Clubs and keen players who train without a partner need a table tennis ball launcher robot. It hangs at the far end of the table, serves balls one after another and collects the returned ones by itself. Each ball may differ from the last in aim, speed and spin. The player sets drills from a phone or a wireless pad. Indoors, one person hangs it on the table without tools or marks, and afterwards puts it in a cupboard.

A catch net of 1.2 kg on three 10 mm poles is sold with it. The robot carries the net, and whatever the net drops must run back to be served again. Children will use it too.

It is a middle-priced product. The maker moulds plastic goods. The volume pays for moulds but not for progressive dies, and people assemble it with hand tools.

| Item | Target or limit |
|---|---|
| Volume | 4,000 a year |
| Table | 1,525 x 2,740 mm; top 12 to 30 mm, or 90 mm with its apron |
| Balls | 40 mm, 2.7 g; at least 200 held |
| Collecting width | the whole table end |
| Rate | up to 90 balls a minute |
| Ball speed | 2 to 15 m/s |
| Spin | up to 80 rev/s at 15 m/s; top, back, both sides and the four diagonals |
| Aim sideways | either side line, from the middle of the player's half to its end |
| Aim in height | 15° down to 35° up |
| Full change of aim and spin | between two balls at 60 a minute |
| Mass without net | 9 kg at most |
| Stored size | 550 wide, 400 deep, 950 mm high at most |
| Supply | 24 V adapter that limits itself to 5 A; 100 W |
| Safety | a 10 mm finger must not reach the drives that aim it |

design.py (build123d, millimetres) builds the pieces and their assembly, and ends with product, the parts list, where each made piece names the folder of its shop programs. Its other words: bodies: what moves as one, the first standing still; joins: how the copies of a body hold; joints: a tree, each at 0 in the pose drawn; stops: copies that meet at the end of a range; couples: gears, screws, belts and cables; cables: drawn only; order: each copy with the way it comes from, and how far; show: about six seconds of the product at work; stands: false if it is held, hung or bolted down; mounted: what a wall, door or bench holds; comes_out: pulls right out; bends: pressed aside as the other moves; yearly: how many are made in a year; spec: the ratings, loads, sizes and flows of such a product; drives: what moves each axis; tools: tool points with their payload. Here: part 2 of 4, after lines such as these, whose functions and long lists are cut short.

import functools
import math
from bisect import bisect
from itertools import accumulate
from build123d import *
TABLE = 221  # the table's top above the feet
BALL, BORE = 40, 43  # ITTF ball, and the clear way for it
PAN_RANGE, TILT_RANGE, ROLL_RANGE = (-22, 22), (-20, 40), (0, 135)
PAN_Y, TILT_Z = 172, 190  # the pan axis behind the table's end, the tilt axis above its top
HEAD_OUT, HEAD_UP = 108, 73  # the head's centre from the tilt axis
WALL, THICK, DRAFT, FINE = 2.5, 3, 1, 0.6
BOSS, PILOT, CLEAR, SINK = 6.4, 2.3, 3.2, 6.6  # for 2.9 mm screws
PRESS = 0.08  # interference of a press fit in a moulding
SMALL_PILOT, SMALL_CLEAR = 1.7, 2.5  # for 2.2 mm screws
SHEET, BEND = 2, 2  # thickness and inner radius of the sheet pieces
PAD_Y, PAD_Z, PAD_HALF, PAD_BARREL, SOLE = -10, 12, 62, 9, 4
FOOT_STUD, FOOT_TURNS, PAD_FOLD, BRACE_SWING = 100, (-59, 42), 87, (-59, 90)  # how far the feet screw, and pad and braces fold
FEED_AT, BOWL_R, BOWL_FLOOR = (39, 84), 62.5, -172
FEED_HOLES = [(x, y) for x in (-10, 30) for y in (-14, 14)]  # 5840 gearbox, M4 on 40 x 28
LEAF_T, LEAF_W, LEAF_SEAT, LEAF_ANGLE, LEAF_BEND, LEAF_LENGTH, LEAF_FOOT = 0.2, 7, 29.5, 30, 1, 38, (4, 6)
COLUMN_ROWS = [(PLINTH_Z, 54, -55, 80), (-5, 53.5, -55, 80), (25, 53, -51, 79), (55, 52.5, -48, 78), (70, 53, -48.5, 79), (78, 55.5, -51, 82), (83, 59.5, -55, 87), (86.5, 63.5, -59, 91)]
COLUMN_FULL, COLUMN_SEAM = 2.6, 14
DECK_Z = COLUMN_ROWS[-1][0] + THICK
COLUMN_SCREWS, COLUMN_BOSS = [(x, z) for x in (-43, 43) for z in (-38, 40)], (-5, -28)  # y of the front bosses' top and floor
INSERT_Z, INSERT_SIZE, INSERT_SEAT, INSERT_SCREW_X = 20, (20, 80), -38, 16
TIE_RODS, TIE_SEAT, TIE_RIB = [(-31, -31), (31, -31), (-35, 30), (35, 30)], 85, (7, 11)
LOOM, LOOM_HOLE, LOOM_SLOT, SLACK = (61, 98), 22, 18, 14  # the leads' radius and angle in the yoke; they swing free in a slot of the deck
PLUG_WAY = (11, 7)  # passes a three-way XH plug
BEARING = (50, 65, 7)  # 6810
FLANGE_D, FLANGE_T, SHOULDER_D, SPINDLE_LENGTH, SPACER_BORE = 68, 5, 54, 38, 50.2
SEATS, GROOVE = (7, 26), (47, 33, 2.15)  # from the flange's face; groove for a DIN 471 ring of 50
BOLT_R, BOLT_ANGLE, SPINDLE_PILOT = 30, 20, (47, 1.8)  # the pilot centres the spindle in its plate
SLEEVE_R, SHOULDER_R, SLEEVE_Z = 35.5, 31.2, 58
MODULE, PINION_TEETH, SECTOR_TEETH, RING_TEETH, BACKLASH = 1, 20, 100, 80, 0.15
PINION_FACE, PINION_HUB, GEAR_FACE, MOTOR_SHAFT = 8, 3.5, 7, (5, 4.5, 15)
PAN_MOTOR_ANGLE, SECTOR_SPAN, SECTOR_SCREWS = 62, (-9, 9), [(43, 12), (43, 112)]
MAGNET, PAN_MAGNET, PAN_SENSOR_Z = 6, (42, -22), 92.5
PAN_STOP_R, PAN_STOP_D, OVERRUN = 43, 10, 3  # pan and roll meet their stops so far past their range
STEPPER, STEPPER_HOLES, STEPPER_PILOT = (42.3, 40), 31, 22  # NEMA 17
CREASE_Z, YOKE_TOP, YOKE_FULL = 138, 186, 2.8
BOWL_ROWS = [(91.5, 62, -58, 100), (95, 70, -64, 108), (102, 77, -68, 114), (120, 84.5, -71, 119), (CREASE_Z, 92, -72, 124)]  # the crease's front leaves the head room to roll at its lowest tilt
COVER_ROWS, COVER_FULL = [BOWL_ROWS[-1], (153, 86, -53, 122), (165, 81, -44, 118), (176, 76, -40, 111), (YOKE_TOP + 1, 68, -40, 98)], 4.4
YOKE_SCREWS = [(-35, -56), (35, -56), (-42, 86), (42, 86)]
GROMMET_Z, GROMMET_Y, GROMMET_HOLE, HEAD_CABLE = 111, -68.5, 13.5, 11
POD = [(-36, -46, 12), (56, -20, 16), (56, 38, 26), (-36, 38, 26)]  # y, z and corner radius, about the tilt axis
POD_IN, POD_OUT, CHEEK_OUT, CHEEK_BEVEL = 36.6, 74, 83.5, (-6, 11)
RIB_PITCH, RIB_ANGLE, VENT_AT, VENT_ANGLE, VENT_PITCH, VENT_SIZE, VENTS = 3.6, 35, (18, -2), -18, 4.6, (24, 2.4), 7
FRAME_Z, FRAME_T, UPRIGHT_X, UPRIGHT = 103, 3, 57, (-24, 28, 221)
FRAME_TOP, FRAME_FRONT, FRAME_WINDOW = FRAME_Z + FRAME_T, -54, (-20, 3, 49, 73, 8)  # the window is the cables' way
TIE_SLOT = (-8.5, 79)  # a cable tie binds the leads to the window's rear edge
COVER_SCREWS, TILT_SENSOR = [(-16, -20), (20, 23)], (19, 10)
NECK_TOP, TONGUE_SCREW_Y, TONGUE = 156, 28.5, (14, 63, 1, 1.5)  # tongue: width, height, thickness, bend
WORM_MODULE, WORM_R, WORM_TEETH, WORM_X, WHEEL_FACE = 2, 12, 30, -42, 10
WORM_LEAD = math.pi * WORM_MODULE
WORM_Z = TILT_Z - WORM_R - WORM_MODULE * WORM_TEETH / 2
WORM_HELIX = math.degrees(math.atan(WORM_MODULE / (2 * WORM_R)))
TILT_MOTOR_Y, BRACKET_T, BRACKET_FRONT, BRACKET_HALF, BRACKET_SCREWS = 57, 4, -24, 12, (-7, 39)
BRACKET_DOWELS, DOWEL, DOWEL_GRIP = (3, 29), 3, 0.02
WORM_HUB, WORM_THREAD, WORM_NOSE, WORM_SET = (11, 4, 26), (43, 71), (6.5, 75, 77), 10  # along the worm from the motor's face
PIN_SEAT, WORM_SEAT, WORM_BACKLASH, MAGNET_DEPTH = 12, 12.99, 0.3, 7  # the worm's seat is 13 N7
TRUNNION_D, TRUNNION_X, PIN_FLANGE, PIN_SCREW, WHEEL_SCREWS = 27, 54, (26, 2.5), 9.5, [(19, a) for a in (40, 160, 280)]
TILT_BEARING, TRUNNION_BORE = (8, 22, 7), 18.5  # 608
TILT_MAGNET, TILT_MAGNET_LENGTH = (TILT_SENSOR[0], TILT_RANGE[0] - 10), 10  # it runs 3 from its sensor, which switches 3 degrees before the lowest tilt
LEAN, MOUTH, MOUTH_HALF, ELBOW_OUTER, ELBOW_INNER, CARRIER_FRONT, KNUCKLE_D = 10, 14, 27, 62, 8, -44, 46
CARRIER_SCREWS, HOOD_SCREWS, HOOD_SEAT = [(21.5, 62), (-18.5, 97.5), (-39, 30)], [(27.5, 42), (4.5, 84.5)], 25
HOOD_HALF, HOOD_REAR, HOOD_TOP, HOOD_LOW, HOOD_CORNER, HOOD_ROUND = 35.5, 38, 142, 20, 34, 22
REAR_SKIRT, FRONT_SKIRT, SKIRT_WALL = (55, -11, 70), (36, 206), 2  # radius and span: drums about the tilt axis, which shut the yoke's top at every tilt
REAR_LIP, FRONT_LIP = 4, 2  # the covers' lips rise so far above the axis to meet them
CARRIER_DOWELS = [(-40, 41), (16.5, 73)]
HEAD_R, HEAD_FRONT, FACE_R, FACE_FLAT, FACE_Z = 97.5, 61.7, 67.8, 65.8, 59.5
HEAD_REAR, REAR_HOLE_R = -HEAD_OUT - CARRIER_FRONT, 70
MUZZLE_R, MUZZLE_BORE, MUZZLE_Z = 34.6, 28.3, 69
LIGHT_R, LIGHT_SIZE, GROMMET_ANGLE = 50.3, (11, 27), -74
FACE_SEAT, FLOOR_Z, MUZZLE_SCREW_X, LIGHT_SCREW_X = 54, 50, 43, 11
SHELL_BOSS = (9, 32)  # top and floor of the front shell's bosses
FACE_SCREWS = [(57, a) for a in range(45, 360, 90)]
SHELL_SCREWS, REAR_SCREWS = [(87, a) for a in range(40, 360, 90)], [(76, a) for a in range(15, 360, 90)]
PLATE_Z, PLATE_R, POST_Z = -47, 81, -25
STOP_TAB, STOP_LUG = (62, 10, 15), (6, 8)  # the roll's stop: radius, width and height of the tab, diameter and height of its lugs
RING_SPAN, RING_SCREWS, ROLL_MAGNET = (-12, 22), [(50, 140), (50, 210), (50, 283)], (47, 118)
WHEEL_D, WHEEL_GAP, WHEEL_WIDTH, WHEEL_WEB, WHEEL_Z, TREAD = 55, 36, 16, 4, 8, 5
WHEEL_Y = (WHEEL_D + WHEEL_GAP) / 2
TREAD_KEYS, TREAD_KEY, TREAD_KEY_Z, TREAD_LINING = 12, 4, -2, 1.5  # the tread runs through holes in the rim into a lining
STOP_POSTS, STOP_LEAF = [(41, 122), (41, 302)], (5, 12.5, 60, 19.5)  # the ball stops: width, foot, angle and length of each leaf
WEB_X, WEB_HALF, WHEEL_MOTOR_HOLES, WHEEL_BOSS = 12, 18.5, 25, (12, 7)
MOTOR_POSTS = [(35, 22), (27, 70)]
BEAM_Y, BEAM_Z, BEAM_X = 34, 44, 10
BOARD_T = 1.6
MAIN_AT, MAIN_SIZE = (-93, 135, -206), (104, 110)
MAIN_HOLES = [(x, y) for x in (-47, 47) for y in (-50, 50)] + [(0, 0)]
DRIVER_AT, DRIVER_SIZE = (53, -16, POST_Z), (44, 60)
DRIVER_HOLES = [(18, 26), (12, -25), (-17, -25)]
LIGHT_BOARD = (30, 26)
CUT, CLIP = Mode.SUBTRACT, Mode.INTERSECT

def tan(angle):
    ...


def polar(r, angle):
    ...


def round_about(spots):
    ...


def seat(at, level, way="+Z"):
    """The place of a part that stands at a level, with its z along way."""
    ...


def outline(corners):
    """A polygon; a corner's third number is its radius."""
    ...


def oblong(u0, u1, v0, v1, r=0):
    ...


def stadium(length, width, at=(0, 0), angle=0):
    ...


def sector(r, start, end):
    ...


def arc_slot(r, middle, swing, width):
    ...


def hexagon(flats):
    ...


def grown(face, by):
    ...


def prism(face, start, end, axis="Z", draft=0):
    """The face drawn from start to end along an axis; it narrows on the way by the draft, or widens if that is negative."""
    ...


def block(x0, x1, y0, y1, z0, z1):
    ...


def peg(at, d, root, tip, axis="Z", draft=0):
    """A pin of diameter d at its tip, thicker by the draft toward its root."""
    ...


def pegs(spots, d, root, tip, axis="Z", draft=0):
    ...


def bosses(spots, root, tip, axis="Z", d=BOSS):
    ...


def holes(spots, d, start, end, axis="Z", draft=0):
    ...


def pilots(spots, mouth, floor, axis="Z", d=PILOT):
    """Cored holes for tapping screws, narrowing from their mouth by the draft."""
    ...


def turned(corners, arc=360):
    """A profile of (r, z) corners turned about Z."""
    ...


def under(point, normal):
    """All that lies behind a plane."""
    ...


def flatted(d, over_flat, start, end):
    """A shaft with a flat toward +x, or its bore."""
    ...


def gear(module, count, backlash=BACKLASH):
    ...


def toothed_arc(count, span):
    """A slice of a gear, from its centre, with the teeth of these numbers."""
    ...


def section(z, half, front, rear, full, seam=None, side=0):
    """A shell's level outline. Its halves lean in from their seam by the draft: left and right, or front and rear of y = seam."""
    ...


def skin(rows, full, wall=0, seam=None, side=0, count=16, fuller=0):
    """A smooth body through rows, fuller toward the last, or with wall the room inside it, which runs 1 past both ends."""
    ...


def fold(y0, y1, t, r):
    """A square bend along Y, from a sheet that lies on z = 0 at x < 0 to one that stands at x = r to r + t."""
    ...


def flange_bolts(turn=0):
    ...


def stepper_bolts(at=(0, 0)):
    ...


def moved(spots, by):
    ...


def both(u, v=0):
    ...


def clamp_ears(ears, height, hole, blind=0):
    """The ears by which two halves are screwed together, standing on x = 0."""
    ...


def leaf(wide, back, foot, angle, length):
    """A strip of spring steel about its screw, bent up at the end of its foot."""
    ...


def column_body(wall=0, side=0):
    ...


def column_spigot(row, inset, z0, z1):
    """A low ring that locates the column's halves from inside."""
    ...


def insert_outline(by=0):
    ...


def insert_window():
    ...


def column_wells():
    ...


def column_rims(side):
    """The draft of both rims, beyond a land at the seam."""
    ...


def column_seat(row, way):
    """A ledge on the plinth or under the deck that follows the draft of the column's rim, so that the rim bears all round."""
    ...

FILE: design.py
@functools.cache
def make_column_front():
    tabs = both(INSERT_SCREW_X, INSERT_Z)
    with BuildPart() as shell:
        add(column_body(0, -1))
        add(column_body(WALL) - pegs(COLUMN_SCREWS, 5.8, -60, COLUMN_BOSS[0], "Y", FINE) - pegs(tabs, BOSS, -60, INSERT_SEAT - 2, "Y", FINE), mode=CUT)  # bosses
        pilots(COLUMN_SCREWS, *COLUMN_BOSS, "Y")
        pilots(tabs, INSERT_SEAT - 2, INSERT_SEAT - 10.2, "Y")
        add([insert_window(), *column_rims(-1)], mode=CUT)
    return shell.part


@functools.cache
def make_column_rear():
    with BuildPart() as shell:
        add(column_body(0, 1))
        add(column_body(WALL) - pegs(COLUMN_SCREWS, 8.8, 90, COLUMN_BOSS[0], "Y", FINE), mode=CUT)
        add(pegs(COLUMN_SCREWS, 8.8, COLUMN_SEAM, COLUMN_BOSS[0], "Y", FINE))
        add([*column_wells(), *column_rims(1)], mode=CUT)
        holes(COLUMN_SCREWS, CLEAR, COLUMN_BOSS[0], COLUMN_BOSS[0] + THICK, "Y")
    return shell.part


def insert_room():
    return prism(insert_outline(-1.6), -60, INSERT_SEAT, "Y", -FINE) & column_body(2)


@functools.cache
def make_column_insert():
    with BuildPart() as insert:
        add(prism(insert_outline(), -60, INSERT_SEAT, "Y", -FINE) & column_body())
        add(prism(stadium(2 * INSERT_SCREW_X + 9, 9, (0, INSERT_Z)), INSERT_SEAT - 2, INSERT_SEAT, "Y"))
        add(insert_room(), mode=CUT)
        holes(both(INSERT_SCREW_X, INSERT_Z), CLEAR, INSERT_SEAT - 2, INSERT_SEAT, "Y")
    return insert.part


def bearing_bore(upper, lower, mouth):
    """Seats for two 6810 bearings whose faces lie at upper and lower, a shoulder between them, and a lead-in down to mouth."""
    r, wide = (BEARING[1] - PRESS) / 2, BEARING[2]
    return turned([(0, upper), (r + 0.5, upper), (r, upper - 0.5), (r, upper - wide), (SHOULDER_R + 0.15, upper - wide), (SHOULDER_R, lower + wide), (r, lower + wide), (r, lower + 0.5), (r + 0.3, lower), *([(r + 0.5, mouth)] if mouth < lower else []), (0, mouth)])


def nut_pockets():  # ISO 4032 M4
    return [prism(Pos(*at) * hexagon(7.2), TIE_SEAT, DECK_Z, draft=-FINE) for at in TIE_RODS]


def pan_sensor_screw():
    return PAN_MAGNET[0], PAN_MAGNET[1] + 10


@functools.cache
def make_pan_housing():
    low, top = DECK_Z - THICK, FRAME_Z - SEATS[0]
    with BuildPart() as housing:
        add(Solid.extrude(Face(section(*COLUMN_ROWS[-1], COLUMN_FULL, COLUMN_SEAM)), (0, 0, THICK)))
        add(prism(arc_slot(*LOOM, PAN_RANGE[1] + OVERRUN, LOOM_SLOT), low, DECK_Z), mode=CUT)
        fillet([e for face in housing.faces().filter_by(Plane.XY) for wire in face.inner_wires() for e in wire.edges()], 1.2)
        add(column_seat(COLUMN_ROWS[-1], -1))
        add(column_spigot(COLUMN_ROWS[-1], 6.6, low, low - 2))
        add(turned([(0, SLEEVE_Z), (SLEEVE_R - 0.4, SLEEVE_Z), (SLEEVE_R, low), (SLEEVE_R, DECK_Z), (SLEEVE_R - 0.1, top), (0, top)]))
        bosses(TIE_RODS, low, TIE_SEAT - THICK, d=12)
        bosses([*round_about(SECTOR_SCREWS), pan_sensor_screw()], low, low - 5)
        bosses([(0, -PAN_STOP_R)], DECK_Z, FRAME_TOP, d=PAN_STOP_D)  # the pan's stop, with a web to the sleeve
        add(prism(oblong(-1.2, 1.2, -PAN_STOP_R, 1 - SLEEVE_R), DECK_Z, top, draft=FINE))
        holes([(0, -PAN_STOP_R)], PAN_STOP_D - 2 * WALL - 0.4, FRAME_TOP, DECK_Z, draft=DRAFT)
        bosses([pan_sensor_screw()], DECK_Z, PAN_SENSOR_Z)
        add(bearing_bore(top, FRAME_Z - SEATS[1] - BEARING[2], SLEEVE_Z), mode=CUT)
        add(nut_pockets(), mode=CUT)
        holes(TIE_RODS, 4.5, TIE_SEAT, TIE_SEAT - THICK)
        holes([*round_about(SECTOR_SCREWS), pan_sensor_screw()], PILOT, low - 5, PAN_SENSOR_Z)
        add(prism(stadium(*PLUG_WAY, moved([PAN_MAGNET], (0.5, 0))[0], 90), low, DECK_Z), mode=CUT)
    return housing.part


@functools.cache
def make_pan_sector():  # tooth 0 lies on +x
    root, inner = MODULE * (SECTOR_TEETH / 2 - 1.25), SLEEVE_R + 0.2
    screws = round_about((r, a - PAN_MOTOR_ANGLE) for r, a in SECTOR_SCREWS)
    half = SECTOR_SCREWS[1][1] - PAN_MOTOR_ANGLE + 7
    with BuildPart() as sector:
        add(prism(toothed_arc(SECTOR_TEETH, SECTOR_SPAN), 0, GEAR_FACE))
        add(peg((0, 0), 2 * (root - 2.6), GEAR_FACE, 0, draft=DRAFT), mode=CUT)
        add(Rot(0, 0, -half) * turned([(inner, 0), (root - 0.3, 0), (root - 0.3, WALL), (inner, WALL)], 2 * half))
        holes(screws, CLEAR, 0, WALL)
    return sector.part


@functools.cache
def make_pinion():
    d, flat, _ = MOTOR_SHAFT
    with BuildPart() as pinion:
        add(prism(gear(MODULE, PINION_TEETH), 0, PINION_FACE))
        add(turned([(4.6, -1), (7, -1), (6.8, PINION_FACE - WALL), (4.8, PINION_FACE - WALL)]), mode=CUT)
        bosses([(0, 0)], PINION_FACE, PINION_FACE + PINION_HUB, d=9.4)
        add(flatted(d - PRESS, flat - PRESS, 0, PINION_FACE + PINION_HUB), mode=CUT)
        add(turned([(0, PINION_FACE + PINION_HUB - 3.3), (3.3, PINION_FACE + PINION_HUB), (0, PINION_FACE + PINION_HUB)]), mode=CUT)
    return pinion.part


def spindle_profile():
    """(r, z) of the outside, from the flange's face on z = 0."""
    r, (groove_d, groove, wide), end = (BEARING[0] - 0.02) / 2, GROOVE, SPINDLE_LENGTH
    return [(FLANGE_D / 2, 0), (FLANGE_D / 2, FLANGE_T), (SHOULDER_D / 2, FLANGE_T), (SHOULDER_D / 2, SEATS[0]), (r, SEATS[0]), (r, groove), (groove_d / 2, groove), (groove_d / 2, groove + wide), (r, groove + wide), (r, end - 0.8), (r - 0.8, end)]


def pilot_profile():
    r, length = (SPINDLE_PILOT[0] - 0.1) / 2, SPINDLE_PILOT[1]
    return [(r - 0.4, -length), (r, 0.4 - length), (r, 0)]


@functools.cache
def make_spindle():
    r = BORE / 2
    with BuildPart() as spindle:
        with BuildSketch(Plane.XZ):
            add(outline([(r, 0.7 - SPINDLE_PILOT[1]), (r + 0.7, -SPINDLE_PILOT[1]), *pilot_profile(), *spindle_profile(), (r + 1, SPINDLE_LENGTH), (r, SPINDLE_LENGTH - 1)]))
        revolve(axis=Axis.Z)
        holes(flange_bolts(), 3, 0, FLANGE_T)  # M3
    return spindle.part


@functools.cache
def make_bearing_spacer():  # between the inner rings
    with BuildPart() as spacer:
        with BuildSketch():
            Circle(SHOULDER_D / 2)
            Circle(SPACER_BORE / 2, mode=CUT)
        extrude(amount=SEATS[1] - SEATS[0] - BEARING[2])
    return spacer.part


# ---------------------------------------------------------------- yoke

def pan_motor_at():
    return polar(MODULE * (SECTOR_TEETH + PINION_TEETH) / 2, PAN_MOTOR_ANGLE)


def frame_taps():
    """Spots, thread, axis and the level of the face that they start from."""
    top, out, axis = FRAME_TOP, UPRIGHT_X + FRAME_T, (0, TILT_Z)
    upright = moved(COVER_SCREWS + both(PIN_SCREW), axis)
    return [(YOKE_SCREWS, 3, "Z", top), (upright, 3, "X", out), (upright + moved([TILT_SENSOR], axis), 3, "X", -out)]


@functools.cache
def make_yoke_frame():
    (front, rear, top), x = UPRIGHT, UPRIGHT_X - FRAME_T
    (ear_x, ear_y), (tail_x, tail_y), swing = YOKE_SCREWS[1], YOKE_SCREWS[3], PAN_RANGE[1] + OVERRUN
    right = [(ear_x - 14, FRAME_FRONT, 4), (ear_x - 7, ear_y - 4, 3), (ear_x + 4, ear_y - 4, 5), (x - 3, front - 8, 3), (x - 3, front), (x, front), (x, rear), (x - 3, rear), (x - 3, tail_y - 6, 6), (tail_x + 4, tail_y + 6, 4)]
    with BuildPart() as frame:
        with BuildSketch(Plane.XY.offset(FRAME_Z)):
            add(outline(right + [(-c[0], *c[1:]) for c in right[::-1]]))
            Circle(SPINDLE_PILOT[0] / 2, mode=CUT)
            with Locations(pan_motor_at()):
                Circle(STEPPER_PILOT / 2 + 0.1, mode=CUT)
            with Locations(*flange_bolts(90), *stepper_bolts(pan_motor_at())):
                Circle(1.7, mode=CUT)
            with Locations(*[(WORM_X, y) for y in BRACKET_SCREWS]):
                Circle(2.25, mode=CUT)
            add([oblong(*FRAME_WINDOW), stadium(6, 3, TIE_SLOT)], mode=CUT)
            add(arc_slot(PAN_STOP_R, -90, swing, PAN_STOP_D + 1), mode=CUT)  # its ends stop the pan
        extrude(amount=FRAME_T)
        upright = prism(outline([(front, FRAME_TOP + FRAME_T), (rear, FRAME_TOP + FRAME_T), (rear, top, 6), (front, top, 16)]), UPRIGHT_X, UPRIGHT_X + FRAME_T, "X")
        for side in (upright, Pos(x, 0, FRAME_Z) * fold(front, rear, FRAME_T, FRAME_T)):
            add([side, side.mirror(Plane.YZ)])
        holes([(0, TILT_Z)], PIN_SEAT, -70, 70, "X")
        holes([(WORM_X, y) for y in BRACKET_DOWELS], DOWEL + 0.05, FRAME_Z, FRAME_TOP)
        for spots, d, axis, level in frame_taps():
            holes(spots, d, level, level - math.copysign(FRAME_T, level), axis)
    return frame.part


@functools.cache
def make_worm_bracket():  # about the worm's axis and the frame's top
    t, h, high = BRACKET_T, BRACKET_HALF, WORM_Z - FRAME_TOP
    front, rear, wide = BRACKET_FRONT + 2 * t, TILT_MOTOR_Y - 2 * t, STEPPER[0] / 2 - 0.5
    with BuildPart() as bracket:
        add(block(-h, h, front, rear, 0, t))
        add([Pos(0, rear) * Rot(0, 0, 90) * fold(-h, h, t, t), Pos(0, front) * Rot(0, 0, -90) * fold(-h, h, t, t)])
        add(prism(outline([(-h, 2 * t), (h, 2 * t), (h, high + 11, 10), (-h, high + 11, 10)]), BRACKET_FRONT, BRACKET_FRONT + t, "Y"))
        add(prism(outline([(-h, 2 * t), (h, 2 * t), (h, high - 28), (wide, high - wide, 3), (wide, high + wide, 3), (-wide, high + wide, 3), (-wide, high - wide, 3), (-h, high - 28)]), TILT_MOTOR_Y - t, TILT_MOTOR_Y, "Y"))
        holes([(0, y) for y in BRACKET_SCREWS], 4, 0, t)  # M4
        holes([(0, y) for y in BRACKET_DOWELS], DOWEL - DOWEL_GRIP, 0, t)
        holes([(0, high)], WORM_SEAT, BRACKET_FRONT, BRACKET_FRONT + t, "Y")
        holes([(0, high)], STEPPER_PILOT + 0.2, TILT_MOTOR_Y - t, TILT_MOTOR_Y, "Y")
        holes(stepper_bolts((0, high)), 3.4, TILT_MOTOR_Y - t, TILT_MOTOR_Y, "Y")
    return bracket.part


def worm_profile():
    """(r, z) of the blank's outside, from the motor's face on z = 0."""
    (hub, start, _), (first, last), (nose, neck, end), tip = WORM_HUB, WORM_THREAD, WORM_NOSE, WORM_R + WORM_MODULE
    return [(hub / 2 - 0.5, start), (hub / 2, start + 0.5), (hub / 2, first), (tip, first), (tip, last), (hub / 2, last), (hub / 2, neck), (nose / 2, neck), (nose / 2, end)]


@functools.cache
def make_worm():  # one start, right-handed; it runs in a silicone grease with PTFE
    root, tip, start = WORM_R - 1.25 * WORM_MODULE, WORM_R + WORM_MODULE + 0.5, WORM_THREAD[0] - WORM_LEAD
    half = lambda r: WORM_LEAD / 4 + (r - WORM_R) * tan(20)
    gap = Plane.XZ * outline([(root, -half(root)), (tip, -half(tip)), (tip, half(tip)), (root, half(root))])
    turn = Solid.sweep(gap, Wire([Edge.make_helix(WORM_LEAD, WORM_LEAD, WORM_R)]), is_frenet=True)
    with BuildPart() as worm:
        add(Rot(0, 0, 45) * turned([(0, WORM_HUB[1]), *worm_profile(), (0, WORM_NOSE[2])]))
        for k in range(7):
            add(Pos(0, 0, start + k * WORM_LEAD) * turn, mode=CUT)
        holes([(0, 0)], MOTOR_SHAFT[0], WORM_HUB[1], WORM_HUB[2])
        holes([(0, 0)], 4, WORM_NOSE[2], WORM_NOSE[2] - 10)  # M4
        holes([(0, 0)], 3.3, WORM_NOSE[2], WORM_NOSE[2] - 13)
        holes([(0, WORM_SET)], 4, 0, WORM_HUB[0], "X")  # M4
    return worm.part


@functools.cache
def make_worm_wheel():  # tooth 0 lies on +x at half its width
    twist, r = math.degrees(WHEEL_FACE * tan(WORM_HELIX) / (WORM_MODULE * WORM_TEETH / 2)), (MAGNET - PRESS) / 2
    with BuildPart() as wheel:
        add(Solid.extrude_linear_with_rotation(Rot(0, 0, -twist / 2) * gear(WORM_MODULE, WORM_TEETH, WORM_BACKLASH), (0, 0, 0), (0, 0, WHEEL_FACE), twist))
        holes([(0, 0)], TRUNNION_D + 0.5, 0, WHEEL_FACE)
        holes(round_about((r, a + 90) for r, a in WHEEL_SCREWS), CLEAR, 0, WHEEL_FACE)
        add(Pos(*polar(TILT_MAGNET[0], TILT_MAGNET[1] + 90)) * turned([(0, 0), (r, 0), (r, MAGNET_DEPTH), (0, MAGNET_DEPTH + r * tan(31))]), mode=CUT)
    return wheel.part


def pin_profile():
    """(r, z) from the outer face of its flange: the pilot in the frame, then the seat of a 608 bearing."""
    (d, t), shoulder, pilot, r = PIN_FLANGE, PIN_FLANGE[1] + UPRIGHT_X + FRAME_T - TRUNNION_X, PIN_SEAT / 2 - 0.03, 3.99
    return [(d / 2, 0), (d / 2, t), (pilot, t), (pilot, shoulder - 0.5), (pilot - 0.5, shoulder), (r, shoulder), (r, shoulder + 7.5), (r - 0.5, shoulder + 8)]


@functools.cache
def make_tilt_pin():
    with BuildPart() as pin:
        with BuildSketch(Plane.XZ):
            add(outline([(0, 0), *pin_profile(), (0, pin_profile()[-1][1])]))
        revolve(axis=Axis.Z)
        holes(both(PIN_SCREW), 3.4, 0, PIN_FLANGE[1])
    return pin.part


def neck_body(wall):
    r = BORE / 2 + wall
    return prism(oblong(-r, r, -r, r, 3 + wall), NECK_TOP, FRAME_TOP, draft=-FINE)


def neck_cores():
    return pegs([(0, y) for y in (-TONGUE_SCREW_Y, TONGUE_SCREW_Y)], 3.4, FRAME_TOP, NECK_TOP - 14, draft=FINE)


@functools.cache
def make_neck():
    low, screws = FRAME_TOP, [(0, y) for y in (-TONGUE_SCREW_Y, TONGUE_SCREW_Y)]
    with BuildPart() as neck:
        add(neck_body(WALL))
        add(prism(oblong(-15, 15, -31.6, 31.6, 3), low, low + THICK))
        bosses(screws, low, NECK_TOP)
        add(prism(oblong(-2.2, 2.2, -TONGUE_SCREW_Y, TONGUE_SCREW_Y), NECK_TOP, low, draft=-FINE))
        add([neck_body(0), *neck_cores()], mode=CUT)
        pilots(screws, NECK_TOP, NECK_TOP - 14)
        holes(flange_bolts(90), 3.4, low, low + THICK)
    return neck.part


@functools.cache
def make_tongue():  # about its screw
    wide, high, t, r = TONGUE
    x = TONGUE_SCREW_Y - BORE / 2 - t - r
    with BuildPart() as tongue:
        add(prism(outline([(-5, -wide / 2, 3), (x, -wide / 2), (x, wide / 2), (-5, wide / 2, 3)]), 0, t))
        add(Pos(x, 0) * fold(-wide / 2, wide / 2, t, r))
        add(prism(outline([(-wide / 2, t + r), (wide / 2, t + r), (wide / 2, high, 5), (-wide / 2, high, 5)]), x + r, x + r + t, "X"))
        holes([(0, 0)], CLEAR, 0, t)
    return tongue.part


@functools.cache
def yoke_bowl_body(wall=0):
    body = skin(BOWL_ROWS, YOKE_FULL, wall)
    return body - under((0, 0, BOWL_ROWS[0][0] + wall), (0, 0, 1)) if wall else body


def yoke_wells():
    return pegs(YOKE_SCREWS, SINK, BOWL_ROWS[0][0] - 1, FRAME_Z - WALL, draft=DRAFT)


def yoke_cable_hole(out=-80):
    return peg((0, GROMMET_Z), GROMMET_HOLE, out, GROMMET_Y + 5, "Y")


@functools.cache
def make_yoke_bowl():
    low = BOWL_ROWS[0][0]
    with BuildPart() as bowl:
        add(yoke_bowl_body())
        add(yoke_bowl_body(WALL), mode=CUT)
        add([boss & yoke_bowl_body(1) for boss in pegs(YOKE_SCREWS, 11, low, FRAME_Z, draft=DRAFT)])
        add(yoke_wells(), mode=CUT)
        holes(YOKE_SCREWS, 3.4, FRAME_Z - WALL, FRAME_Z)
        add(prism(outline([(-53, -53, 52), (53, -53, 52), (53, 76, 26), (-56, 76, 26), (-56, 20)]), low - 1, low + WALL + 1), mode=CUT)  # for the gears and cables
        add(yoke_cable_hole(), mode=CUT)
    return bowl.part


def pod(by, start, end, draft=DRAFT):
    """The cheek's outline, grown, drawn along x."""
    return prism(Pos(0, TILT_Z) * grown(outline(POD), by), start, end, "X", draft)


@functools.cache
def cover_body(wall=0):
    """The right half of the yoke's top with its pod, or the room in it."""
    shoulder = skin(COVER_ROWS, YOKE_FULL, wall, side=0 if wall else 1, fuller=COVER_FULL - YOKE_FULL) & under((0, 0, YOKE_TOP - wall), (tan(DRAFT), 0, 1))
    barrel = pod(-wall, POD_OUT - wall, POD_IN - wall, -DRAFT)
    body = shoulder - pod(0.3 + wall, POD_OUT - wall, 100, -DRAFT) + barrel
    return body + pod(0.8, POD_IN, -5, -FINE) if wall else body


def vent_place():
    return Pos(*VENT_AT) * Rot(0, 0, VENT_ANGLE)


def cover_wells():
    return pegs(moved(COVER_SCREWS, (0, TILT_Z)), SINK, POD_OUT + 1, UPRIGHT_X + FRAME_T + WALL, "X", DRAFT)


def cover_lips():
    """Along the front and the rear edge of the opening, each running into the pod."""
    front, rear, low = POD[0][0] - 0.8 - POD_IN * tan(FINE), POD[1][0] + 0.8 + POD_IN * tan(FINE), YOKE_TOP - WALL + 0.5
    lips = [oblong(front - 2.3, front + 2, low, TILT_Z + FRONT_LIP), oblong(rear - 2, rear + WALL, low, TILT_Z + REAR_LIP)]
    return [prism(lip, 0, POD_IN + WALL, "X", FINE) for lip in lips]


@functools.cache
def make_right_cover():  # two halves, with a seam down the middle, so that each pod leaves its mould
    screws, reach = moved(COVER_SCREWS, (0, TILT_Z)), (VENTS - 1) / 2 * VENT_PITCH - VENT_SIZE[1] / 2 + 0.1
    with BuildPart() as cover:
        add(cover_body())
        # The lips for the hood's skirts, the seat on the frame, and the window for the cheek's hooks
        add(cover_lips())
        add(cover_body(WALL), mode=CUT)
        add(pegs(screws, 10.6, POD_OUT - 1, UPRIGHT_X + FRAME_T, "X", DRAFT))
        add(cover_wells(), mode=CUT)
        holes(screws, 3.4, UPRIGHT_X, POD_OUT, "X")
        add(prism(Pos(0, TILT_Z) * vent_place() * oblong(-7.3, 7.3, -reach, reach), POD_OUT - WALL, POD_OUT, "X"), mode=CUT)
    return cover.part


@functools.cache
def make_left_cover():
    with BuildPart() as cover:
        add(make_right_cover())
        mirror(about=Plane.YZ, mode=Mode.REPLACE)
    return cover.part

def cheek_body(inset=0):
    """About the tilt axis, with its rim on z = 0; x is the yoke's y."""
    high, (start, angle) = CHEEK_OUT - POD_OUT - inset, CHEEK_BEVEL
    with BuildPart() as body:
        add(prism(grown(outline(POD), -inset), 0, high, draft=3))
        chamfer(body.faces().sort_by(Axis.Z)[-1].edges(), 2.5 - inset / 2)
        add(under((start, 0, high), (-tan(angle), 0, 1)), mode=CLIP)
    return body.part


def cheek_vents(low=0):
    rows = [(k - (VENTS - 1) / 2) * VENT_PITCH for k in range(VENTS)]
    return [prism(vent_place() * stadium(*VENT_SIZE, (0, v)), low, 12) for v in rows]


def cheek_barb_cores():
    """The room over the hooks' barbs, under the outer vents."""
    reach = (VENTS - 1) / 2 * VENT_PITCH - VENT_SIZE[1] / 2
    return [vent_place() * Rot(0, 0, turn) * prism(oblong(-6.5, 6.5, reach - 0.8, reach + 1), -WALL - 0.1, 12, draft=-FINE) for turn in (0, 180)]


@functools.cache
def make_right_cheek():
    high, reach = CHEEK_OUT - POD_OUT, (VENTS - 1) / 2 * VENT_PITCH - VENT_SIZE[1] / 2
    with BuildPart() as cheek:
        add(cheek_body())
        add(cheek_body(2.2), mode=CUT)
        ribs = [Rot(0, 0, RIB_ANGLE) * block(-80, 80, k * RIB_PITCH - 0.7, k * RIB_PITCH + 0.7, 2, 12) for k in range(-12, 13)]
        plain = prism(vent_place() * oblong(-15, 15, -18, 18, 5), 0, 12)
        add(Compound(ribs).cut(plain, under((0, 0, high - 0.5), (0, 0, 1)) & under((CHEEK_BEVEL[0], 0, high - 0.5), (-tan(CHEEK_BEVEL[1]), 0, 1))), mode=CUT)
        # Two hooks; the outer vents give the mould its way to their barbs
        for turn in (0, 180):
            place, catch = vent_place() * Rot(0, 0, turn), -WALL - 0.1
            add(place * prism(oblong(-7.1, 7.1, reach - 1.6, reach), high - 1, catch - WALL, draft=FINE))
            add(place * prism(outline([(reach - 1, catch), (reach + 0.6, catch), (reach + 0.6, catch - 0.5), (reach - 0.3, catch - WALL), (reach - 1, catch - WALL)]), -6.5, 6.5, "X"))
        add(cheek_vents(high - 2.3), mode=CUT)
    return cheek.part


@functools.cache
def make_left_cheek():
    with BuildPart() as cheek:
        add(make_right_cheek())
        mirror(about=Plane.YZ, mode=Mode.REPLACE)
    return cheek.part


# ---------------------------------------------------------------- carrier, all

def carrier_way(wall=0):
    """The balls' way from the knuckle round the elbow, or with wall its outside."""
    half, start = MOUTH_HALF + wall, MOUTH if wall else -30
    mouth = lambda n: tuple(Vector(n, start).rotate(Axis.Z, LEAN))[:2]
    corner = lambda n, z: (n / math.cos(math.radians(LEAN)) - z * tan(LEAN), z)
    top, low = HEAD_UP + BORE / 2 + wall, HEAD_UP - BORE / 2 - wall
    way = outline([mouth(-half), mouth(half), (*corner(half, top), ELBOW_OUTER + wall), (CARRIER_FRONT - 5, top), (CARRIER_FRONT - 5, low), (*corner(-half, low), ELBOW_INNER - wall)])
    return prism(way, BORE / 2 + wall, 0, "X", -FINE)


def carrier_ears(spots):
    """Each with the way to the elbow's wall."""
    return [(y, z, 0 if y < -30 else math.degrees(math.atan2(32 - z, -42 - y))) for y, z in spots]


def carrier_bolts():
    return [(x, HEAD_UP + z) for x, z in flange_bolts() if x > 0]


def carrier_half(ear, hole, dowel):
    side, r, wide = BORE / 2 + THICK, (TILT_BEARING[1] - PRESS) / 2, TILT_BEARING[2]
    with BuildPart() as half:
        add(carrier_way(THICK))
        add(prism(oblong(CARRIER_FRONT - 5, CARRIER_FRONT + THICK + 0.05, HEAD_UP - 17, HEAD_UP + 17), side - 1, HOOD_HALF - THICK, "X", FINE))
        clamp_ears(carrier_ears(CARRIER_SCREWS), ear, hole)
        clamp_ears(carrier_ears(HOOD_SCREWS), HOOD_SEAT, PILOT)
        clamp_ears(carrier_ears(CARRIER_DOWELS), 7, dowel, 1.8)  # blind, so that the dowels are trapped
        add(carrier_way(), mode=CUT)
        add(peg((0, 0), KNUCKLE_D, BORE / 2, side, "X"))
        bosses([(0, 0)], side, TRUNNION_X, "X", TRUNNION_D)
        holes([(0, 0)], TRUNNION_BORE, TRUNNION_X, side, "X", DRAFT)
        add(seat((0, 0), TRUNNION_X, "+X") * turned([(0, 0), (r + 0.5, 0), (r, -0.5), (r, -wide), (0, -wide)]), mode=CUT)
        add(block(-1, 60, -80, CARRIER_FRONT, 0, 150), mode=CUT)
        holes(carrier_bolts(), 3.4, CARRIER_FRONT, CARRIER_FRONT + 4, "Y")
    return half.part


@functools.cache
def make_right_carrier():
    with BuildPart() as carrier:
        add(carrier_half(8, PILOT, DOWEL - DOWEL_GRIP))
    return carrier.part


@functools.cache
def make_left_carrier():  # it carries the worm wheel
    top = -WORM_X - WHEEL_FACE / 2
    with BuildPart() as carrier:
        add(carrier_half(THICK, CLEAR, DOWEL + 0.04))
        bosses(round_about(WHEEL_SCREWS), BORE / 2 + THICK, top, "X")
        pilots(round_about(WHEEL_SCREWS), top, BORE / 2 + THICK, "X")
        mirror(about=Plane.YZ, mode=Mode.REPLACE)
    return carrier.part


@functools.cache
def hood_body(wall=0):
    front, low, rear, top = CARRIER_FRONT + 0.5 - 4 * wall, HOOD_LOW - 6.5 * wall, HOOD_REAR - wall, HOOD_TOP - wall
    with BuildPart() as body:
        add(prism(outline([(front, low), (rear, low), (rear, top, HOOD_CORNER - wall), (front, top)]), 0, HOOD_HALF - wall, "X", DRAFT))
        side = body.faces().sort_by(Axis.X)[-1]
        fillet([e for e in side.edges() if e.center().Y > front + 2 and e.center().Z > low + 2], HOOD_ROUND - wall)
    return body.part


@functools.cache
def hood_skirts(wall=0):
    """The two drums and the side wall between them, or with wall the room inside, which runs past their ends."""
    (rear, rear_start, rear_end), (front, front_end), past = REAR_SKIRT, FRONT_SKIRT, 8 * wall
    with BuildSketch() as side:
        add([sector(rear - wall, rear_start - past, rear_end), sector(front - wall, rear_end - 10, front_end + past)])
        Circle(TRUNNION_D / 2)
    return prism(side.face(), 0, HOOD_HALF - wall, "X", FINE)


def hood_wells():
    return pegs(HOOD_SCREWS, SINK, HOOD_HALF + 1, HOOD_SEAT + WALL, "X", DRAFT)


@functools.cache
def make_right_hood():
    with BuildPart() as hood:
        add([hood_body(), hood_skirts()])
        add([hood_body(WALL), hood_skirts(SKIRT_WALL)], mode=CUT)
        add([boss & (hood_body(1) + hood_skirts(1)) for boss in pegs(HOOD_SCREWS, 10.6, HOOD_HALF, HOOD_SEAT, "X", DRAFT)])
        add(hood_wells(), mode=CUT)
        holes(HOOD_SCREWS, CLEAR, HOOD_SEAT, HOOD_HALF, "X")
        holes([(0, 0)], 48, HOOD_HALF + 1, HOOD_SEAT, "X", DRAFT)
    return hood.part


@functools.cache
def make_left_hood():
    with BuildPart() as hood:
        add(make_right_hood())
        mirror(about=Plane.YZ, mode=Mode.REPLACE)
    return hood.part


ROLL_MOTOR_Y = MODULE * (RING_TEETH + PINION_TEETH) / 2
ROLL_SENSOR, ROLL_LEAD = polar(ROLL_MAGNET[0] + 10, ROLL_MAGNET[1]), polar(*ROLL_MAGNET)


@functools.cache
def make_roll_disc():  # closes the head's rear, carries the roll motor and has the roll's stop
    r, wide, high = STOP_TAB
    root, half = r - BEND, wide / 2
    with BuildPart() as disc:
        with BuildSketch():
            Circle(REAR_HOLE_R - 0.8)
            Circle(SPINDLE_PILOT[0] / 2, mode=CUT)
            for spots, d in (([*flange_bolts(), ROLL_SENSOR], 3.4), ([(0, ROLL_MOTOR_Y)], 12.2), (both(8.5, ROLL_MOTOR_Y), 2.2)):
                with Locations(*spots):
                    Circle(d / 2, mode=CUT)
            add(stadium(*PLUG_WAY, ROLL_LEAD, ROLL_MAGNET[1] + 90), mode=CUT)
            add(oblong(-half - SHEET, half + SHEET, -REAR_HOLE_R, SHEET - root), mode=CUT)
            add(oblong(-half, half, -root, 2 * SHEET - root))
        extrude(amount=SHEET)
        add(Pos(0, -root) * Rot(0, 0, -90) * fold(-half, half, SHEET, BEND))
        add(prism(outline([(-half, SHEET + BEND), (half, SHEET + BEND), (half, high, 1), (-half, high, 1)]), -r, -r - SHEET, "Y"))
    return disc.part


# ---------------------------------------------------------------- head

def head_body(way, wall=0):
    """The front (1) or rear (-1) half of the ball."""
    return Solid.make_sphere(HEAD_R - wall, angle1=min(0, 90 * way), angle2=max(0, 90 * way))


def head_cable_hole():
    return Rot(0, 0, GROMMET_ANGLE) * peg((0, 0), GROMMET_HOLE, HEAD_R - 8, HEAD_R + 1, "X")


def face_outline(by=0, keys=True):
    """Round, with a flat and a key at each light."""
    with BuildSketch() as sketch:
        Circle(FACE_R + by)
        Rectangle(200, 2 * (FACE_FLAT + by), mode=CLIP)
        if keys:
            with Locations((0, FACE_FLAT + 1), (0, -FACE_FLAT - 1)):
                Rectangle(2.4 - 2 * by, 4 - 2 * by, mode=CUT)
    return sketch.face()


def face_recess():
    return prism(face_outline(0.15), FLOOR_Z, HEAD_FRONT + 1, draft=-FINE)


@functools.cache
def make_head_front():
    screws = round_about(SHELL_SCREWS)
    collar = prism(face_outline(2.2, keys=False), FLOOR_Z, HEAD_FRONT, draft=-FINE)
    with BuildPart() as shell:
        add(head_body(1) & under((0, 0, HEAD_FRONT), (0, 0, 1)))
        add((head_body(1, WALL) & under((0, 0, HEAD_FRONT - WALL), (0, 0, 1))) - collar, mode=CUT)
        add(face_recess(), mode=CUT)
        # Four tabs for the face, the bosses and the lip
        add([prism(stadium(30, 12, polar(r + 9, a), a), FLOOR_Z, FLOOR_Z + 2.2) & collar for r, a in FACE_SCREWS])
        holes(round_about(FACE_SCREWS), CLEAR, FLOOR_Z, FLOOR_Z + THICK)
        add([boss & head_body(1, 1) for boss in pegs(screws, 5.8, 50, SHELL_BOSS[0], draft=FINE)])
        pilots(screws, *SHELL_BOSS)
        add(turned([(HEAD_R - WALL, 0), (HEAD_R - WALL, -2), (HEAD_R - 1.6, -2), (HEAD_R - 1.55, 0)]))
        add(head_cable_hole(), mode=CUT)
    return shell.part


def rear_wells():
    return pegs(round_about(SHELL_SCREWS), 6, -60, SHELL_BOSS[0] - THICK, draft=FINE)


@functools.cache
def make_head_rear():
    with BuildPart() as shell:
        add(head_body(-1) - under((0, 0, HEAD_REAR), (0, 0, 1)))
        add(head_body(-1, WALL) - under((0, 0, HEAD_REAR + WALL), (0, 0, 1)), mode=CUT)
        holes([(0, 0)], 2 * REAR_HOLE_R, HEAD_REAR, HEAD_REAR + WALL)
        add([boss & Solid.make_sphere(HEAD_R - 1) for boss in pegs(round_about(SHELL_SCREWS), 9.4, -60, SHELL_BOSS[0], draft=FINE) + pegs(round_about(REAR_SCREWS), BOSS, HEAD_REAR + 1, PLATE_Z, draft=FINE)])
        add(rear_wells(), mode=CUT)
        holes(round_about(SHELL_SCREWS), CLEAR, SHELL_BOSS[0] - THICK, SHELL_BOSS[0])
        holes(round_about(REAR_SCREWS), PILOT, PLATE_Z, PLATE_Z - 7.5)
        add(turned([(HEAD_R - THICK, 0), (HEAD_R - THICK, -2.2), (HEAD_R - 1.2, -2.2), (HEAD_R - 1.15, 0)]), mode=CUT)
        add(head_cable_hole(), mode=CUT)
    return shell.part


def light_outline(by=0):
    return stadium(LIGHT_SIZE[1] + 2 * by, LIGHT_SIZE[0] + 2 * by, angle=90)


def light_screws():
    return both(LIGHT_SCREW_X, LIGHT_R) + both(LIGHT_SCREW_X, -LIGHT_R)


@functools.cache
def make_face_disc():
    short = light_screws() + both(MUZZLE_SCREW_X)
    with BuildPart() as face:
        with BuildSketch(Plane.XY.offset(FACE_Z)):
            add(face_outline())
            Circle(MUZZLE_R + 0.15, mode=CUT)
            with Locations((0, LIGHT_R), (0, -LIGHT_R)):
                add(light_outline(0.1), mode=CUT)
        extrude(amount=2)
        bosses(short, FACE_Z, FACE_SEAT, d=5)
        bosses(round_about(FACE_SCREWS), FACE_Z, FLOOR_Z + 2.2)
        pilots(round_about(FACE_SCREWS), FLOOR_Z + 2, FACE_Z + 0.6)
        pilots(short, FACE_SEAT, FACE_Z + 0.6, d=SMALL_PILOT)
    return face.part


def lens_room():
    return prism(light_outline(0.1), 0, FACE_Z - FACE_SEAT - 1.2, draft=DRAFT) + prism(light_outline(-1.3), 0, HEAD_FRONT - FACE_SEAT - 1.5)


@functools.cache
def make_lens():
    with BuildPart() as lens:
        add(prism(light_outline(1.3), 0, FACE_Z - FACE_SEAT, draft=DRAFT))  # stands on its board
        add(prism(light_outline(), FACE_Z - FACE_SEAT, HEAD_FRONT - FACE_SEAT))
        add(lens_room(), mode=CUT)
    return lens.part


def muzzle_ears(z):
    return prism(stadium(2 * MUZZLE_SCREW_X + 10, 10), z, z + 2)


def muzzle_room():
    return turned([(MUZZLE_BORE + 2, FACE_SEAT - 2), (MUZZLE_R - 2, FACE_SEAT - 2), (MUZZLE_R - 2.25, MUZZLE_Z - 2.2), (MUZZLE_BORE + 2.25, MUZZLE_Z - 2.2)])


@functools.cache
def make_muzzle_ring():
    low = FACE_SEAT - 2
    with BuildPart() as ring:
        add(muzzle_ears(low))
        add(turned([(0, low), (MUZZLE_R, low), (MUZZLE_R - 0.2, MUZZLE_Z, 2), (0, MUZZLE_Z)]))
        add(turned([(0, low), (MUZZLE_BORE, low), (MUZZLE_BORE + 0.2, MUZZLE_Z - 0.8), (MUZZLE_BORE + 1, MUZZLE_Z), (0, MUZZLE_Z)]), mode=CUT)
        add(muzzle_room(), mode=CUT)
        holes(both(MUZZLE_SCREW_X), SMALL_CLEAR, low, FACE_SEAT)
    return ring.part


def barrel_bore():
    return turned([(0, POST_Z + 3), (BORE / 2 + 0.8, POST_Z + 3), (MUZZLE_BORE - 2.3, FACE_SEAT - 4), (MUZZLE_BORE - 1.7, MUZZLE_Z - 1), (0, MUZZLE_Z - 1)])


def barrel_slot():
    return prism(oblong(-15.5, 15.5, -40, 40), FACE_SEAT - 4, POST_Z + 3, draft=-FINE)


def beam_screws():
    return [(BEAM_X, BEAM_Y), (-BEAM_X, -BEAM_Y)]


@functools.cache
def make_barrel():  # two prongs guide the ball between the wheels
    flange, low = FACE_SEAT - 4, POST_Z + 3
    with BuildPart() as barrel:
        add(turned([(0, low), (BORE / 2 + 3.2, low), (MUZZLE_BORE + 0.2, flange), (0, flange)]) - barrel_slot())
        add([muzzle_ears(flange), peg((0, 0), 2 * MUZZLE_R, flange, flange + 2), *[prism(stadium(16, 8, (x, y - math.copysign(4, y)), 90), flange, flange + 2) for x, y in beam_screws()]])
        add(peg((0, 0), 2 * MUZZLE_BORE - 0.6, flange, MUZZLE_Z - 1, draft=FINE))
        bosses(beam_screws(), flange, BEAM_Z, d=5)
        add(barrel_bore(), mode=CUT)
        holes(both(MUZZLE_SCREW_X), SMALL_CLEAR, flange, flange + 2)
        holes(beam_screws(), SMALL_PILOT, BEAM_Z, flange + 2)
    return barrel.part


def stop_lugs():
    """Where the head's two lugs meet the tab of the roll disc."""
    r = STOP_TAB[0] + SHEET / 2
    reach = OVERRUN + math.degrees(math.asin((STOP_TAB[1] + STOP_LUG[0]) / 2 / r))
    return round_about([(r, -90 - ROLL_RANGE[0] + reach), (r, -90 - ROLL_RANGE[1] - reach)])


def frame_posts():
    return MOTOR_POSTS + [(-x, -y) for x, y in MOTOR_POSTS] + moved(DRIVER_HOLES, DRIVER_AT)


@functools.cache
def make_wheel_frame():
    rear, front, top = HEAD_REAR + SHEET + SEATS[0], HEAD_REAR + SHEET + SEATS[1] + BEARING[2], PLATE_Z + THICK
    with BuildPart() as frame:
        with BuildSketch(Plane.XY.offset(PLATE_Z)):
            Circle(PLATE_R)
            with Locations(*round_about(REAR_SCREWS)):
                Circle(CLEAR / 2, mode=CUT)
        extrude(amount=THICK)
        add(turned([(0, rear), (SLEEVE_R - 0.1, rear), (SLEEVE_R, PLATE_Z), (SLEEVE_R, top), (SLEEVE_R - 0.2, front), (0, front)]))
        rib = outline([(SLEEVE_R - 1, top - 1), (PLATE_R - 4, top - 1), (PLATE_R - 4, top + 2), (SLEEVE_R - 1, top + 11)])
        for angle in (0, 55, 85, 165, 180, 235, 265, 345, *(a for _, a in STOP_POSTS)):
            add(Rot(0, 0, angle) * (prism(rib, -2, 2, "Y") & prism(oblong(30, 90, -1.1, 1.1), top - 1, top + 12, draft=DRAFT)))
        bosses(frame_posts(), top, POST_Z)
        for r, a in STOP_POSTS:  # a notch in the cross rib keeps each ball stop straight
            add(Rot(0, 0, a) * (prism(oblong(r - 0.8, r + 0.8, -4.4, 4.4), POST_Z + 1, top, draft=-FINE) - block(0, 60, -STOP_LEAF[0] / 2 - 0.1, STOP_LEAF[0] / 2 + 0.1, POST_Z, 0)))
        bosses(round_about(STOP_POSTS), top, POST_Z, d=5)
        pilots(round_about(STOP_POSTS), POST_Z, POST_Z - 12, d=SMALL_PILOT)
        bosses(round_about(RING_SCREWS), top, top + 5)
        bosses(stop_lugs(), PLATE_Z, PLATE_Z - STOP_LUG[1], d=STOP_LUG[0])
        holes(stop_lugs(), 2.2, PLATE_Z - STOP_LUG[1], PLATE_Z, draft=FINE)
        add(bearing_bore(front, rear, rear), mode=CUT)
        pilots(frame_posts(), POST_Z, top)
        holes(round_about(RING_SCREWS), PILOT, PLATE_Z, top + 5)
    return frame.part


@functools.cache
def make_ring_gear():  # it lies on z = 0
    root = MODULE * (RING_TEETH / 2 - 1.25)
    with BuildPart() as ring:
        add(prism(toothed_arc(RING_TEETH, RING_SPAN), 0, -GEAR_FACE - 1))
        add(peg((0, 0), 2 * root - 0.4, 0, -GEAR_FACE - 1, draft=FINE))
        add([prism(stadium(24, 10, polar(r - 7, a), a), 0, -THICK) for r, a in RING_SCREWS + [ROLL_MAGNET]])
        bosses([polar(*ROLL_MAGNET)], 0, -MAGNET - 1.5, d=9.6)
        holes([(0, 0)], 2 * SLEEVE_R + 0.3, 0, -GEAR_FACE - 1, draft=FINE)
        holes(round_about(RING_SCREWS), CLEAR, 0, -THICK)
        holes([polar(*ROLL_MAGNET)], MAGNET - PRESS, 0, -MAGNET)  # the wheel frame shuts the magnet in
    return ring.part


@functools.cache
def make_ball_stop():
    return leaf(STOP_LEAF[0], LEAF_FOOT[0], *STOP_LEAF[1:])


def wheel_motor_bolts():
    return both(WHEEL_MOTOR_HOLES / 2)


@functools.cache
def make_motor_plate():  # about the wheel's middle; its slots set the gap
    low, x, h = POST_Z - WHEEL_Z, WEB_X + SHEET + BEND, WEB_HALF
    (x0, y0), (x1, y1) = moved(MOTOR_POSTS, (0, -WHEEL_Y))
    with BuildPart() as plate:
        with BuildSketch(Plane.XY.offset(low)):
            add(outline([(x, -h), (x0 - 6, -h, 2), (x0 - 6, y0 - 6.5, 3), (x0 + 6, y0 - 6.5, 3), (x0 + 6, h - 6, 4), (x1 + 6, y1 + 6.5, 3), (x1 - 5.5, y1 + 6.5, 3), (x1 - 5.5, h, 2), (x, h)]))
            with Locations((x0, y0), (x1, y1)):
                SlotOverall(5.4, 3.4, rotation=90, mode=CUT)
        extrude(amount=SHEET)
        add(Pos(x, 0, low) * Rot(0, 0, 180) * fold(-h, h, SHEET, BEND))
        add(prism(outline([(-h, low + SHEET + BEND), (h, low + SHEET + BEND), (h, 15, 12), (-h, 15, 12)]), WEB_X, WEB_X + SHEET, "X"))
        holes([(0, 0)], 13.2, WEB_X, WEB_X + SHEET, "X")
        holes(wheel_motor_bolts(), 3.4, WEB_X, WEB_X + SHEET, "X")
    return plate.part


def wheel_hub_profile():
    """(r, z) of the outside, from the side toward the motor."""
    r, half, (d, length) = WHEEL_D / 2 - TREAD, WHEEL_WIDTH / 2, WHEEL_BOSS
    return [(r, -half), (r, half), (d / 2, half), (d / 2, half + length - 0.5), (d / 2 - 0.5, half + length)]


def tread_key_angles():
    return [360 * (k + 0.5) / TREAD_KEYS for k in range(TREAD_KEYS)]


def tread_keys(inner):
    """Through the rim, from the radius inner."""
    return [Rot(0, 0, angle) * peg((0, TREAD_KEY_Z), TREAD_KEY, inner, WHEEL_D / 2 - TREAD + 1, "X") for angle in tread_key_angles()]


@functools.cache
def make_wheel_hub():
    r, half = WHEEL_D / 2 - TREAD, WHEEL_WIDTH / 2
    with BuildPart() as hub:
        with BuildSketch(Plane.XZ):
            add(outline([(2, half - WHEEL_WEB), (r - WALL, half - WHEEL_WEB), (r - WALL, -half), *wheel_hub_profile(), (2, half + WHEEL_BOSS[1])]))
        revolve(axis=Axis.Z)
        add(tread_keys(r - WALL - 1), mode=CUT)
        holes([(0, half + WHEEL_BOSS[1] / 2)], 3, 0, WHEEL_BOSS[0], "X")  # M3
    return hub.part


@functools.cache
def make_tread():  # vulcanised onto the primed rim, and keyed through it
    r, half, inner = WHEEL_D / 2, WHEEL_WIDTH / 2, WHEEL_D / 2 - TREAD - WALL
    with BuildPart() as tread:
        with BuildSketch(Plane.XZ):
            add(outline([(r - TREAD, -half), (r, -half, 1), (r, half, 1), (r - TREAD, half)]))
            add(oblong(inner - TREAD_LINING, inner, -half, half - WHEEL_WEB))
        revolve(axis=Axis.Z)
        add(tread_keys(inner - 1))
    return tread.part


# ---------------------------------------------------------------- boards, all

def bare_board(size, spots, d=CLEAR):
    with BuildPart() as board:
        with BuildSketch():
            RectangleRounded(*size, 2)
            with Locations(*spots):
                Circle(d / 2, mode=CUT)
        extrude(amount=BOARD_T)
    return board.part


@functools.cache
def make_main_board():
    return bare_board(MAIN_SIZE, MAIN_HOLES)


@functools.cache
def make_driver_board():
    return bare_board(DRIVER_SIZE, DRIVER_HOLES)


@functools.cache
def make_light_board():
    return bare_board(LIGHT_BOARD, both(LIGHT_SCREW_X), SMALL_CLEAR)


# ---------------------------------------------------------------- bought parts

def revolved(corners):
    with BuildPart() as part:
        with BuildSketch(Plane.XZ):
            add(outline(corners))
        revolve(axis=Axis.Z)
    return part.part


def ring(bore, outside, wide):
    return revolved([(bore / 2, 0), (outside / 2, 0), (outside / 2, wide), (bore / 2, wide)])


def rod(d, length):
    """A dowel pin or a magnet."""
    return revolved([(0, 0), (d / 2 - 0.2, 0), (d / 2, 0.2), (d / 2, length - 0.2), (d / 2 - 0.2, length), (0, length)])


HEADS = {2: (4, 1.6), 2.2: (4.2, 1.8), 2.9: (5.5, 2.4), 3: (5.6, 2.4), 3.5: (6.6, 2.9), 4: (8, 3.1), 5: (9.5, 3.7)}


@functools.cache
def make_screw(d, length):
    """Pan head with a cross recess: ISO 7045, or a tapping screw."""
    (head, high), point = HEADS[d], (0.12 * d, 0.38 * d) if d == int(d) else (0.8 * d, 0.1 * d)
    with BuildPart() as screw:
        add(turned([(0, -length), (point[1], -length), (d / 2, point[0] - length), (d / 2, 0), (head / 2, 0), (head / 2, high, high / 2), (0, high)]))
        with Locations((0, 0, high)):
            for turn in (0, 90):
                Box(0.9 * d, 0.2 * d, high, rotation=(0, 0, turn), mode=CUT)
    return screw.part


@functools.cache
def make_socket_screw(d, length, kind="cap"):
    """ISO 4762, ISO 10642 or ISO 4026."""
    head = {"cap": [(d / 2, 0), (0.86 * d, 0), (0.86 * d, d), (0, d)], "countersunk": [(d / 2, -0.62 * d), (1.12 * d, 0), (0, 0)], "set": [(d / 2, 0), (0, 0)]}[kind]
    with BuildPart() as screw:
        add(turned([(0, -length), (0.38 * d, -length), (d / 2, 0.12 * d - length), *head]))
        with BuildSketch(Plane.XY.offset(head[-1][1])):
            RegularPolygon((0.38 if kind == "cap" else 0.26) * d, 6, major_radius=False)
        extrude(amount=-d / 2, mode=CUT)
    return screw.part


@functools.cache
def make_nut(d, flats, high, collar=0):
    with BuildPart() as nut:
        with BuildSketch():
            RegularPolygon(flats / 2, 6, major_radius=False)
        extrude(amount=high)
        add(peg((0, 0), 0.93 * flats, 0, high + collar))
        holes([(0, 0)], d, 0, high + collar)
    return nut.part


@functools.cache
def make_retaining_ring():  # DIN 471, 50 x 2
    with BuildPart() as clip:
        with BuildSketch():
            with Locations((0, -0.8)):
                Circle(GROOVE[0] / 2 + 3.8)
            with Locations(*both(4.5, GROOVE[0] / 2 + 2.6)):
                Circle(3.2)
                Circle(1.2, mode=CUT)
            Circle(GROOVE[0] / 2, mode=CUT)
            with Locations((0, GROOVE[0] / 2)):
                Rectangle(2.4, 16, mode=CUT)
        extrude(amount=2)
    return clip.part


def motor_case(body, bolts, d, pilot, rotor):
    """Its face lies on z = 0; rotor: diameter and length of the room for the rotor."""
    with BuildPart() as case:
        add(body)
        add(peg((0, 0), pilot[0], 0, pilot[1]))
        holes(bolts, d, 0, -6)
        holes([(0, 0)], rotor[0] + 0.2, -3.9, -4.1 - rotor[1])
        holes([(0, 0)], rotor[2] + 0.1, pilot[1], -4)
    return case.part


def motor_rotor(rotor, flat, length, plain=3):
    with BuildPart() as shaft:
        add([peg((0, 0), rotor[0], -4, -4 - rotor[1]), peg((0, 0), rotor[2], -4, plain), flatted(rotor[2], flat, plain, length)])
    return shaft.part


def cut_square(size, corner):
    h = size / 2
    return outline([tuple(Vector(*c).rotate(Axis.Z, a))[:2] for a in range(0, 360, 90) for c in ((h, h - corner), (h - corner, h))])


STEPPER_ROTOR, ROLL_ROTOR, WHEEL_ROTOR, FEED_ROTOR = (22, 30, 5), (12, 12, 5), (16, 30, 4), (14, 24, 8)
ROLL_MOTOR, WHEEL_MOTOR, FEED_MOTOR = (22, 22, 60), (36, 40), (-18, 40, 35, 31, 112)


def make_stepper():  # NEMA 17
    return motor_case(prism(cut_square(STEPPER[0], 4), 0, -STEPPER[1]), stepper_bolts(), 3, (STEPPER_PILOT, 2), STEPPER_ROTOR)


def make_roll_motor():  # NEMA 8 with a planetary gearbox
    d, box, length = ROLL_MOTOR
    return motor_case(peg((0, 0), d, 0, -box) + prism(cut_square(20, 2), -box, -length), both(8.5), 2, (12, 2), ROLL_ROTOR)


def make_wheel_motor():
    return motor_case(peg((0, 0), WHEEL_MOTOR[0], 0, -WHEEL_MOTOR[1]), wheel_motor_bolts(), 3, (13, 2), WHEEL_ROTOR)


def make_feed_motor():
    start, end, high, d, tail = FEED_MOTOR
    return motor_case(prism(oblong(start, end, -20, 20, 4), 0, -high) + peg((0, -high / 2), d, end, tail, "X"), FEED_HOLES, 4, (14, 3), FEED_ROTOR)


def make_sensor(d=CLEAR):
    """A potted sensor: its screw on the origin, its eye 10 along x."""
    with BuildPart() as sensor:
        add(prism(oblong(-3.5, 13.5, -3.5, 3.5, 1.5), 0, 4))
        holes([(0, 0)], d, 0, 4)
    return sensor.part


def make_grommet():
    """Its groove's middle on z = 0, z outward."""
    r, bore = GROMMET_HOLE / 2, HEAD_CABLE / 2
    return revolved([(bore, -4.5), (r + 1.5, -4.5), (r + 1.5, -2.3), (r, -2.3), (r, 2.3), (r + 1.2, 2.3), (r + 0.8, 7, 1), (bore, 7)])


def make_edge_guard():
    """A U-shaped strip round the frame's window."""
    window = oblong(*FRAME_WINDOW)
    with BuildPart() as guard:
        add(prism(grown(window, 2), -1, FRAME_T + 1))
        add([prism(grown(window, -1), -1, FRAME_T + 1), prism(grown(window, 3), 0, FRAME_T) - prism(window, 0, FRAME_T)], mode=CUT)
    return guard.part


def make_o_ring(bore, cord):
    with BuildPart() as part:
        Torus((bore + cord) / 2, cord / 2)
    return part.part


def make_levelling_foot():
    """M6, its rubber face on z = 0."""
    with BuildPart() as foot:
        add(turned([(0, 0), (13, 0, 1), (13, -4), (0, -4)]))
        add(prism(cut_square(26, 7.6), -4, -10))
        add(peg((0, 0), 6, -10, -10 - FOOT_STUD))
    return foot.part


def make_rocker_switch():
    with BuildPart() as switch:
        add([block(-9.5, 9.5, -6.35, 6.35, -11, 0), block(-10.5, 10.5, -7.5, 7.5, 0, 2), prism(outline([(-8.3, 2), (8.3, 2), (8.3, 5.1), (-8.3, 3.1)]), -5, 5, "Y")])
        add([block(x - 0.4, x + 0.4, -2.4, 2.4, -17.1, -11) for x in (-3.5, 3.5)])
    return switch.part


def make_pairing_key():
    """Its shoulder on z = 0."""
    with BuildPart() as key:
        add([peg((0, 0), 9.5, -10, 0), peg((0, 0), 7, 0, 6), peg((0, 0), 4, 6, 10), block(-3, 3, -0.3, 0.3, -15, -10)])
    return key.part


def make_lamp():
    with BuildPart() as lamp:
        add([turned([(0, 0), (2.9, 0), (2.9, 1), (2.5, 1), (2.5, 8.6, 2.4), (0, 8.6)]), block(-1.5, 1.5, -0.25, 0.25, -4, 0)])
    return lamp.part


def make_jack():
    return revolved([(0, -13), (3.25, -13), (3.25, -8), (4, -8), (4, 0), (5, 0), (5, 2), (2.85, 2), (2.85, -7), (1.25, -7), (1.25, 1), (0, 1)])


# ---------------------------------------------------------------- the links' frames, and each copy's body and place

BASE = Pos(0, 0, TABLE)
COLUMN = BASE * Pos(0, PAN_Y)
FEEDER = BASE * Pos(*FEED_AT)
PAD = BASE * Pos(0, PAD_Y, PAD_Z)
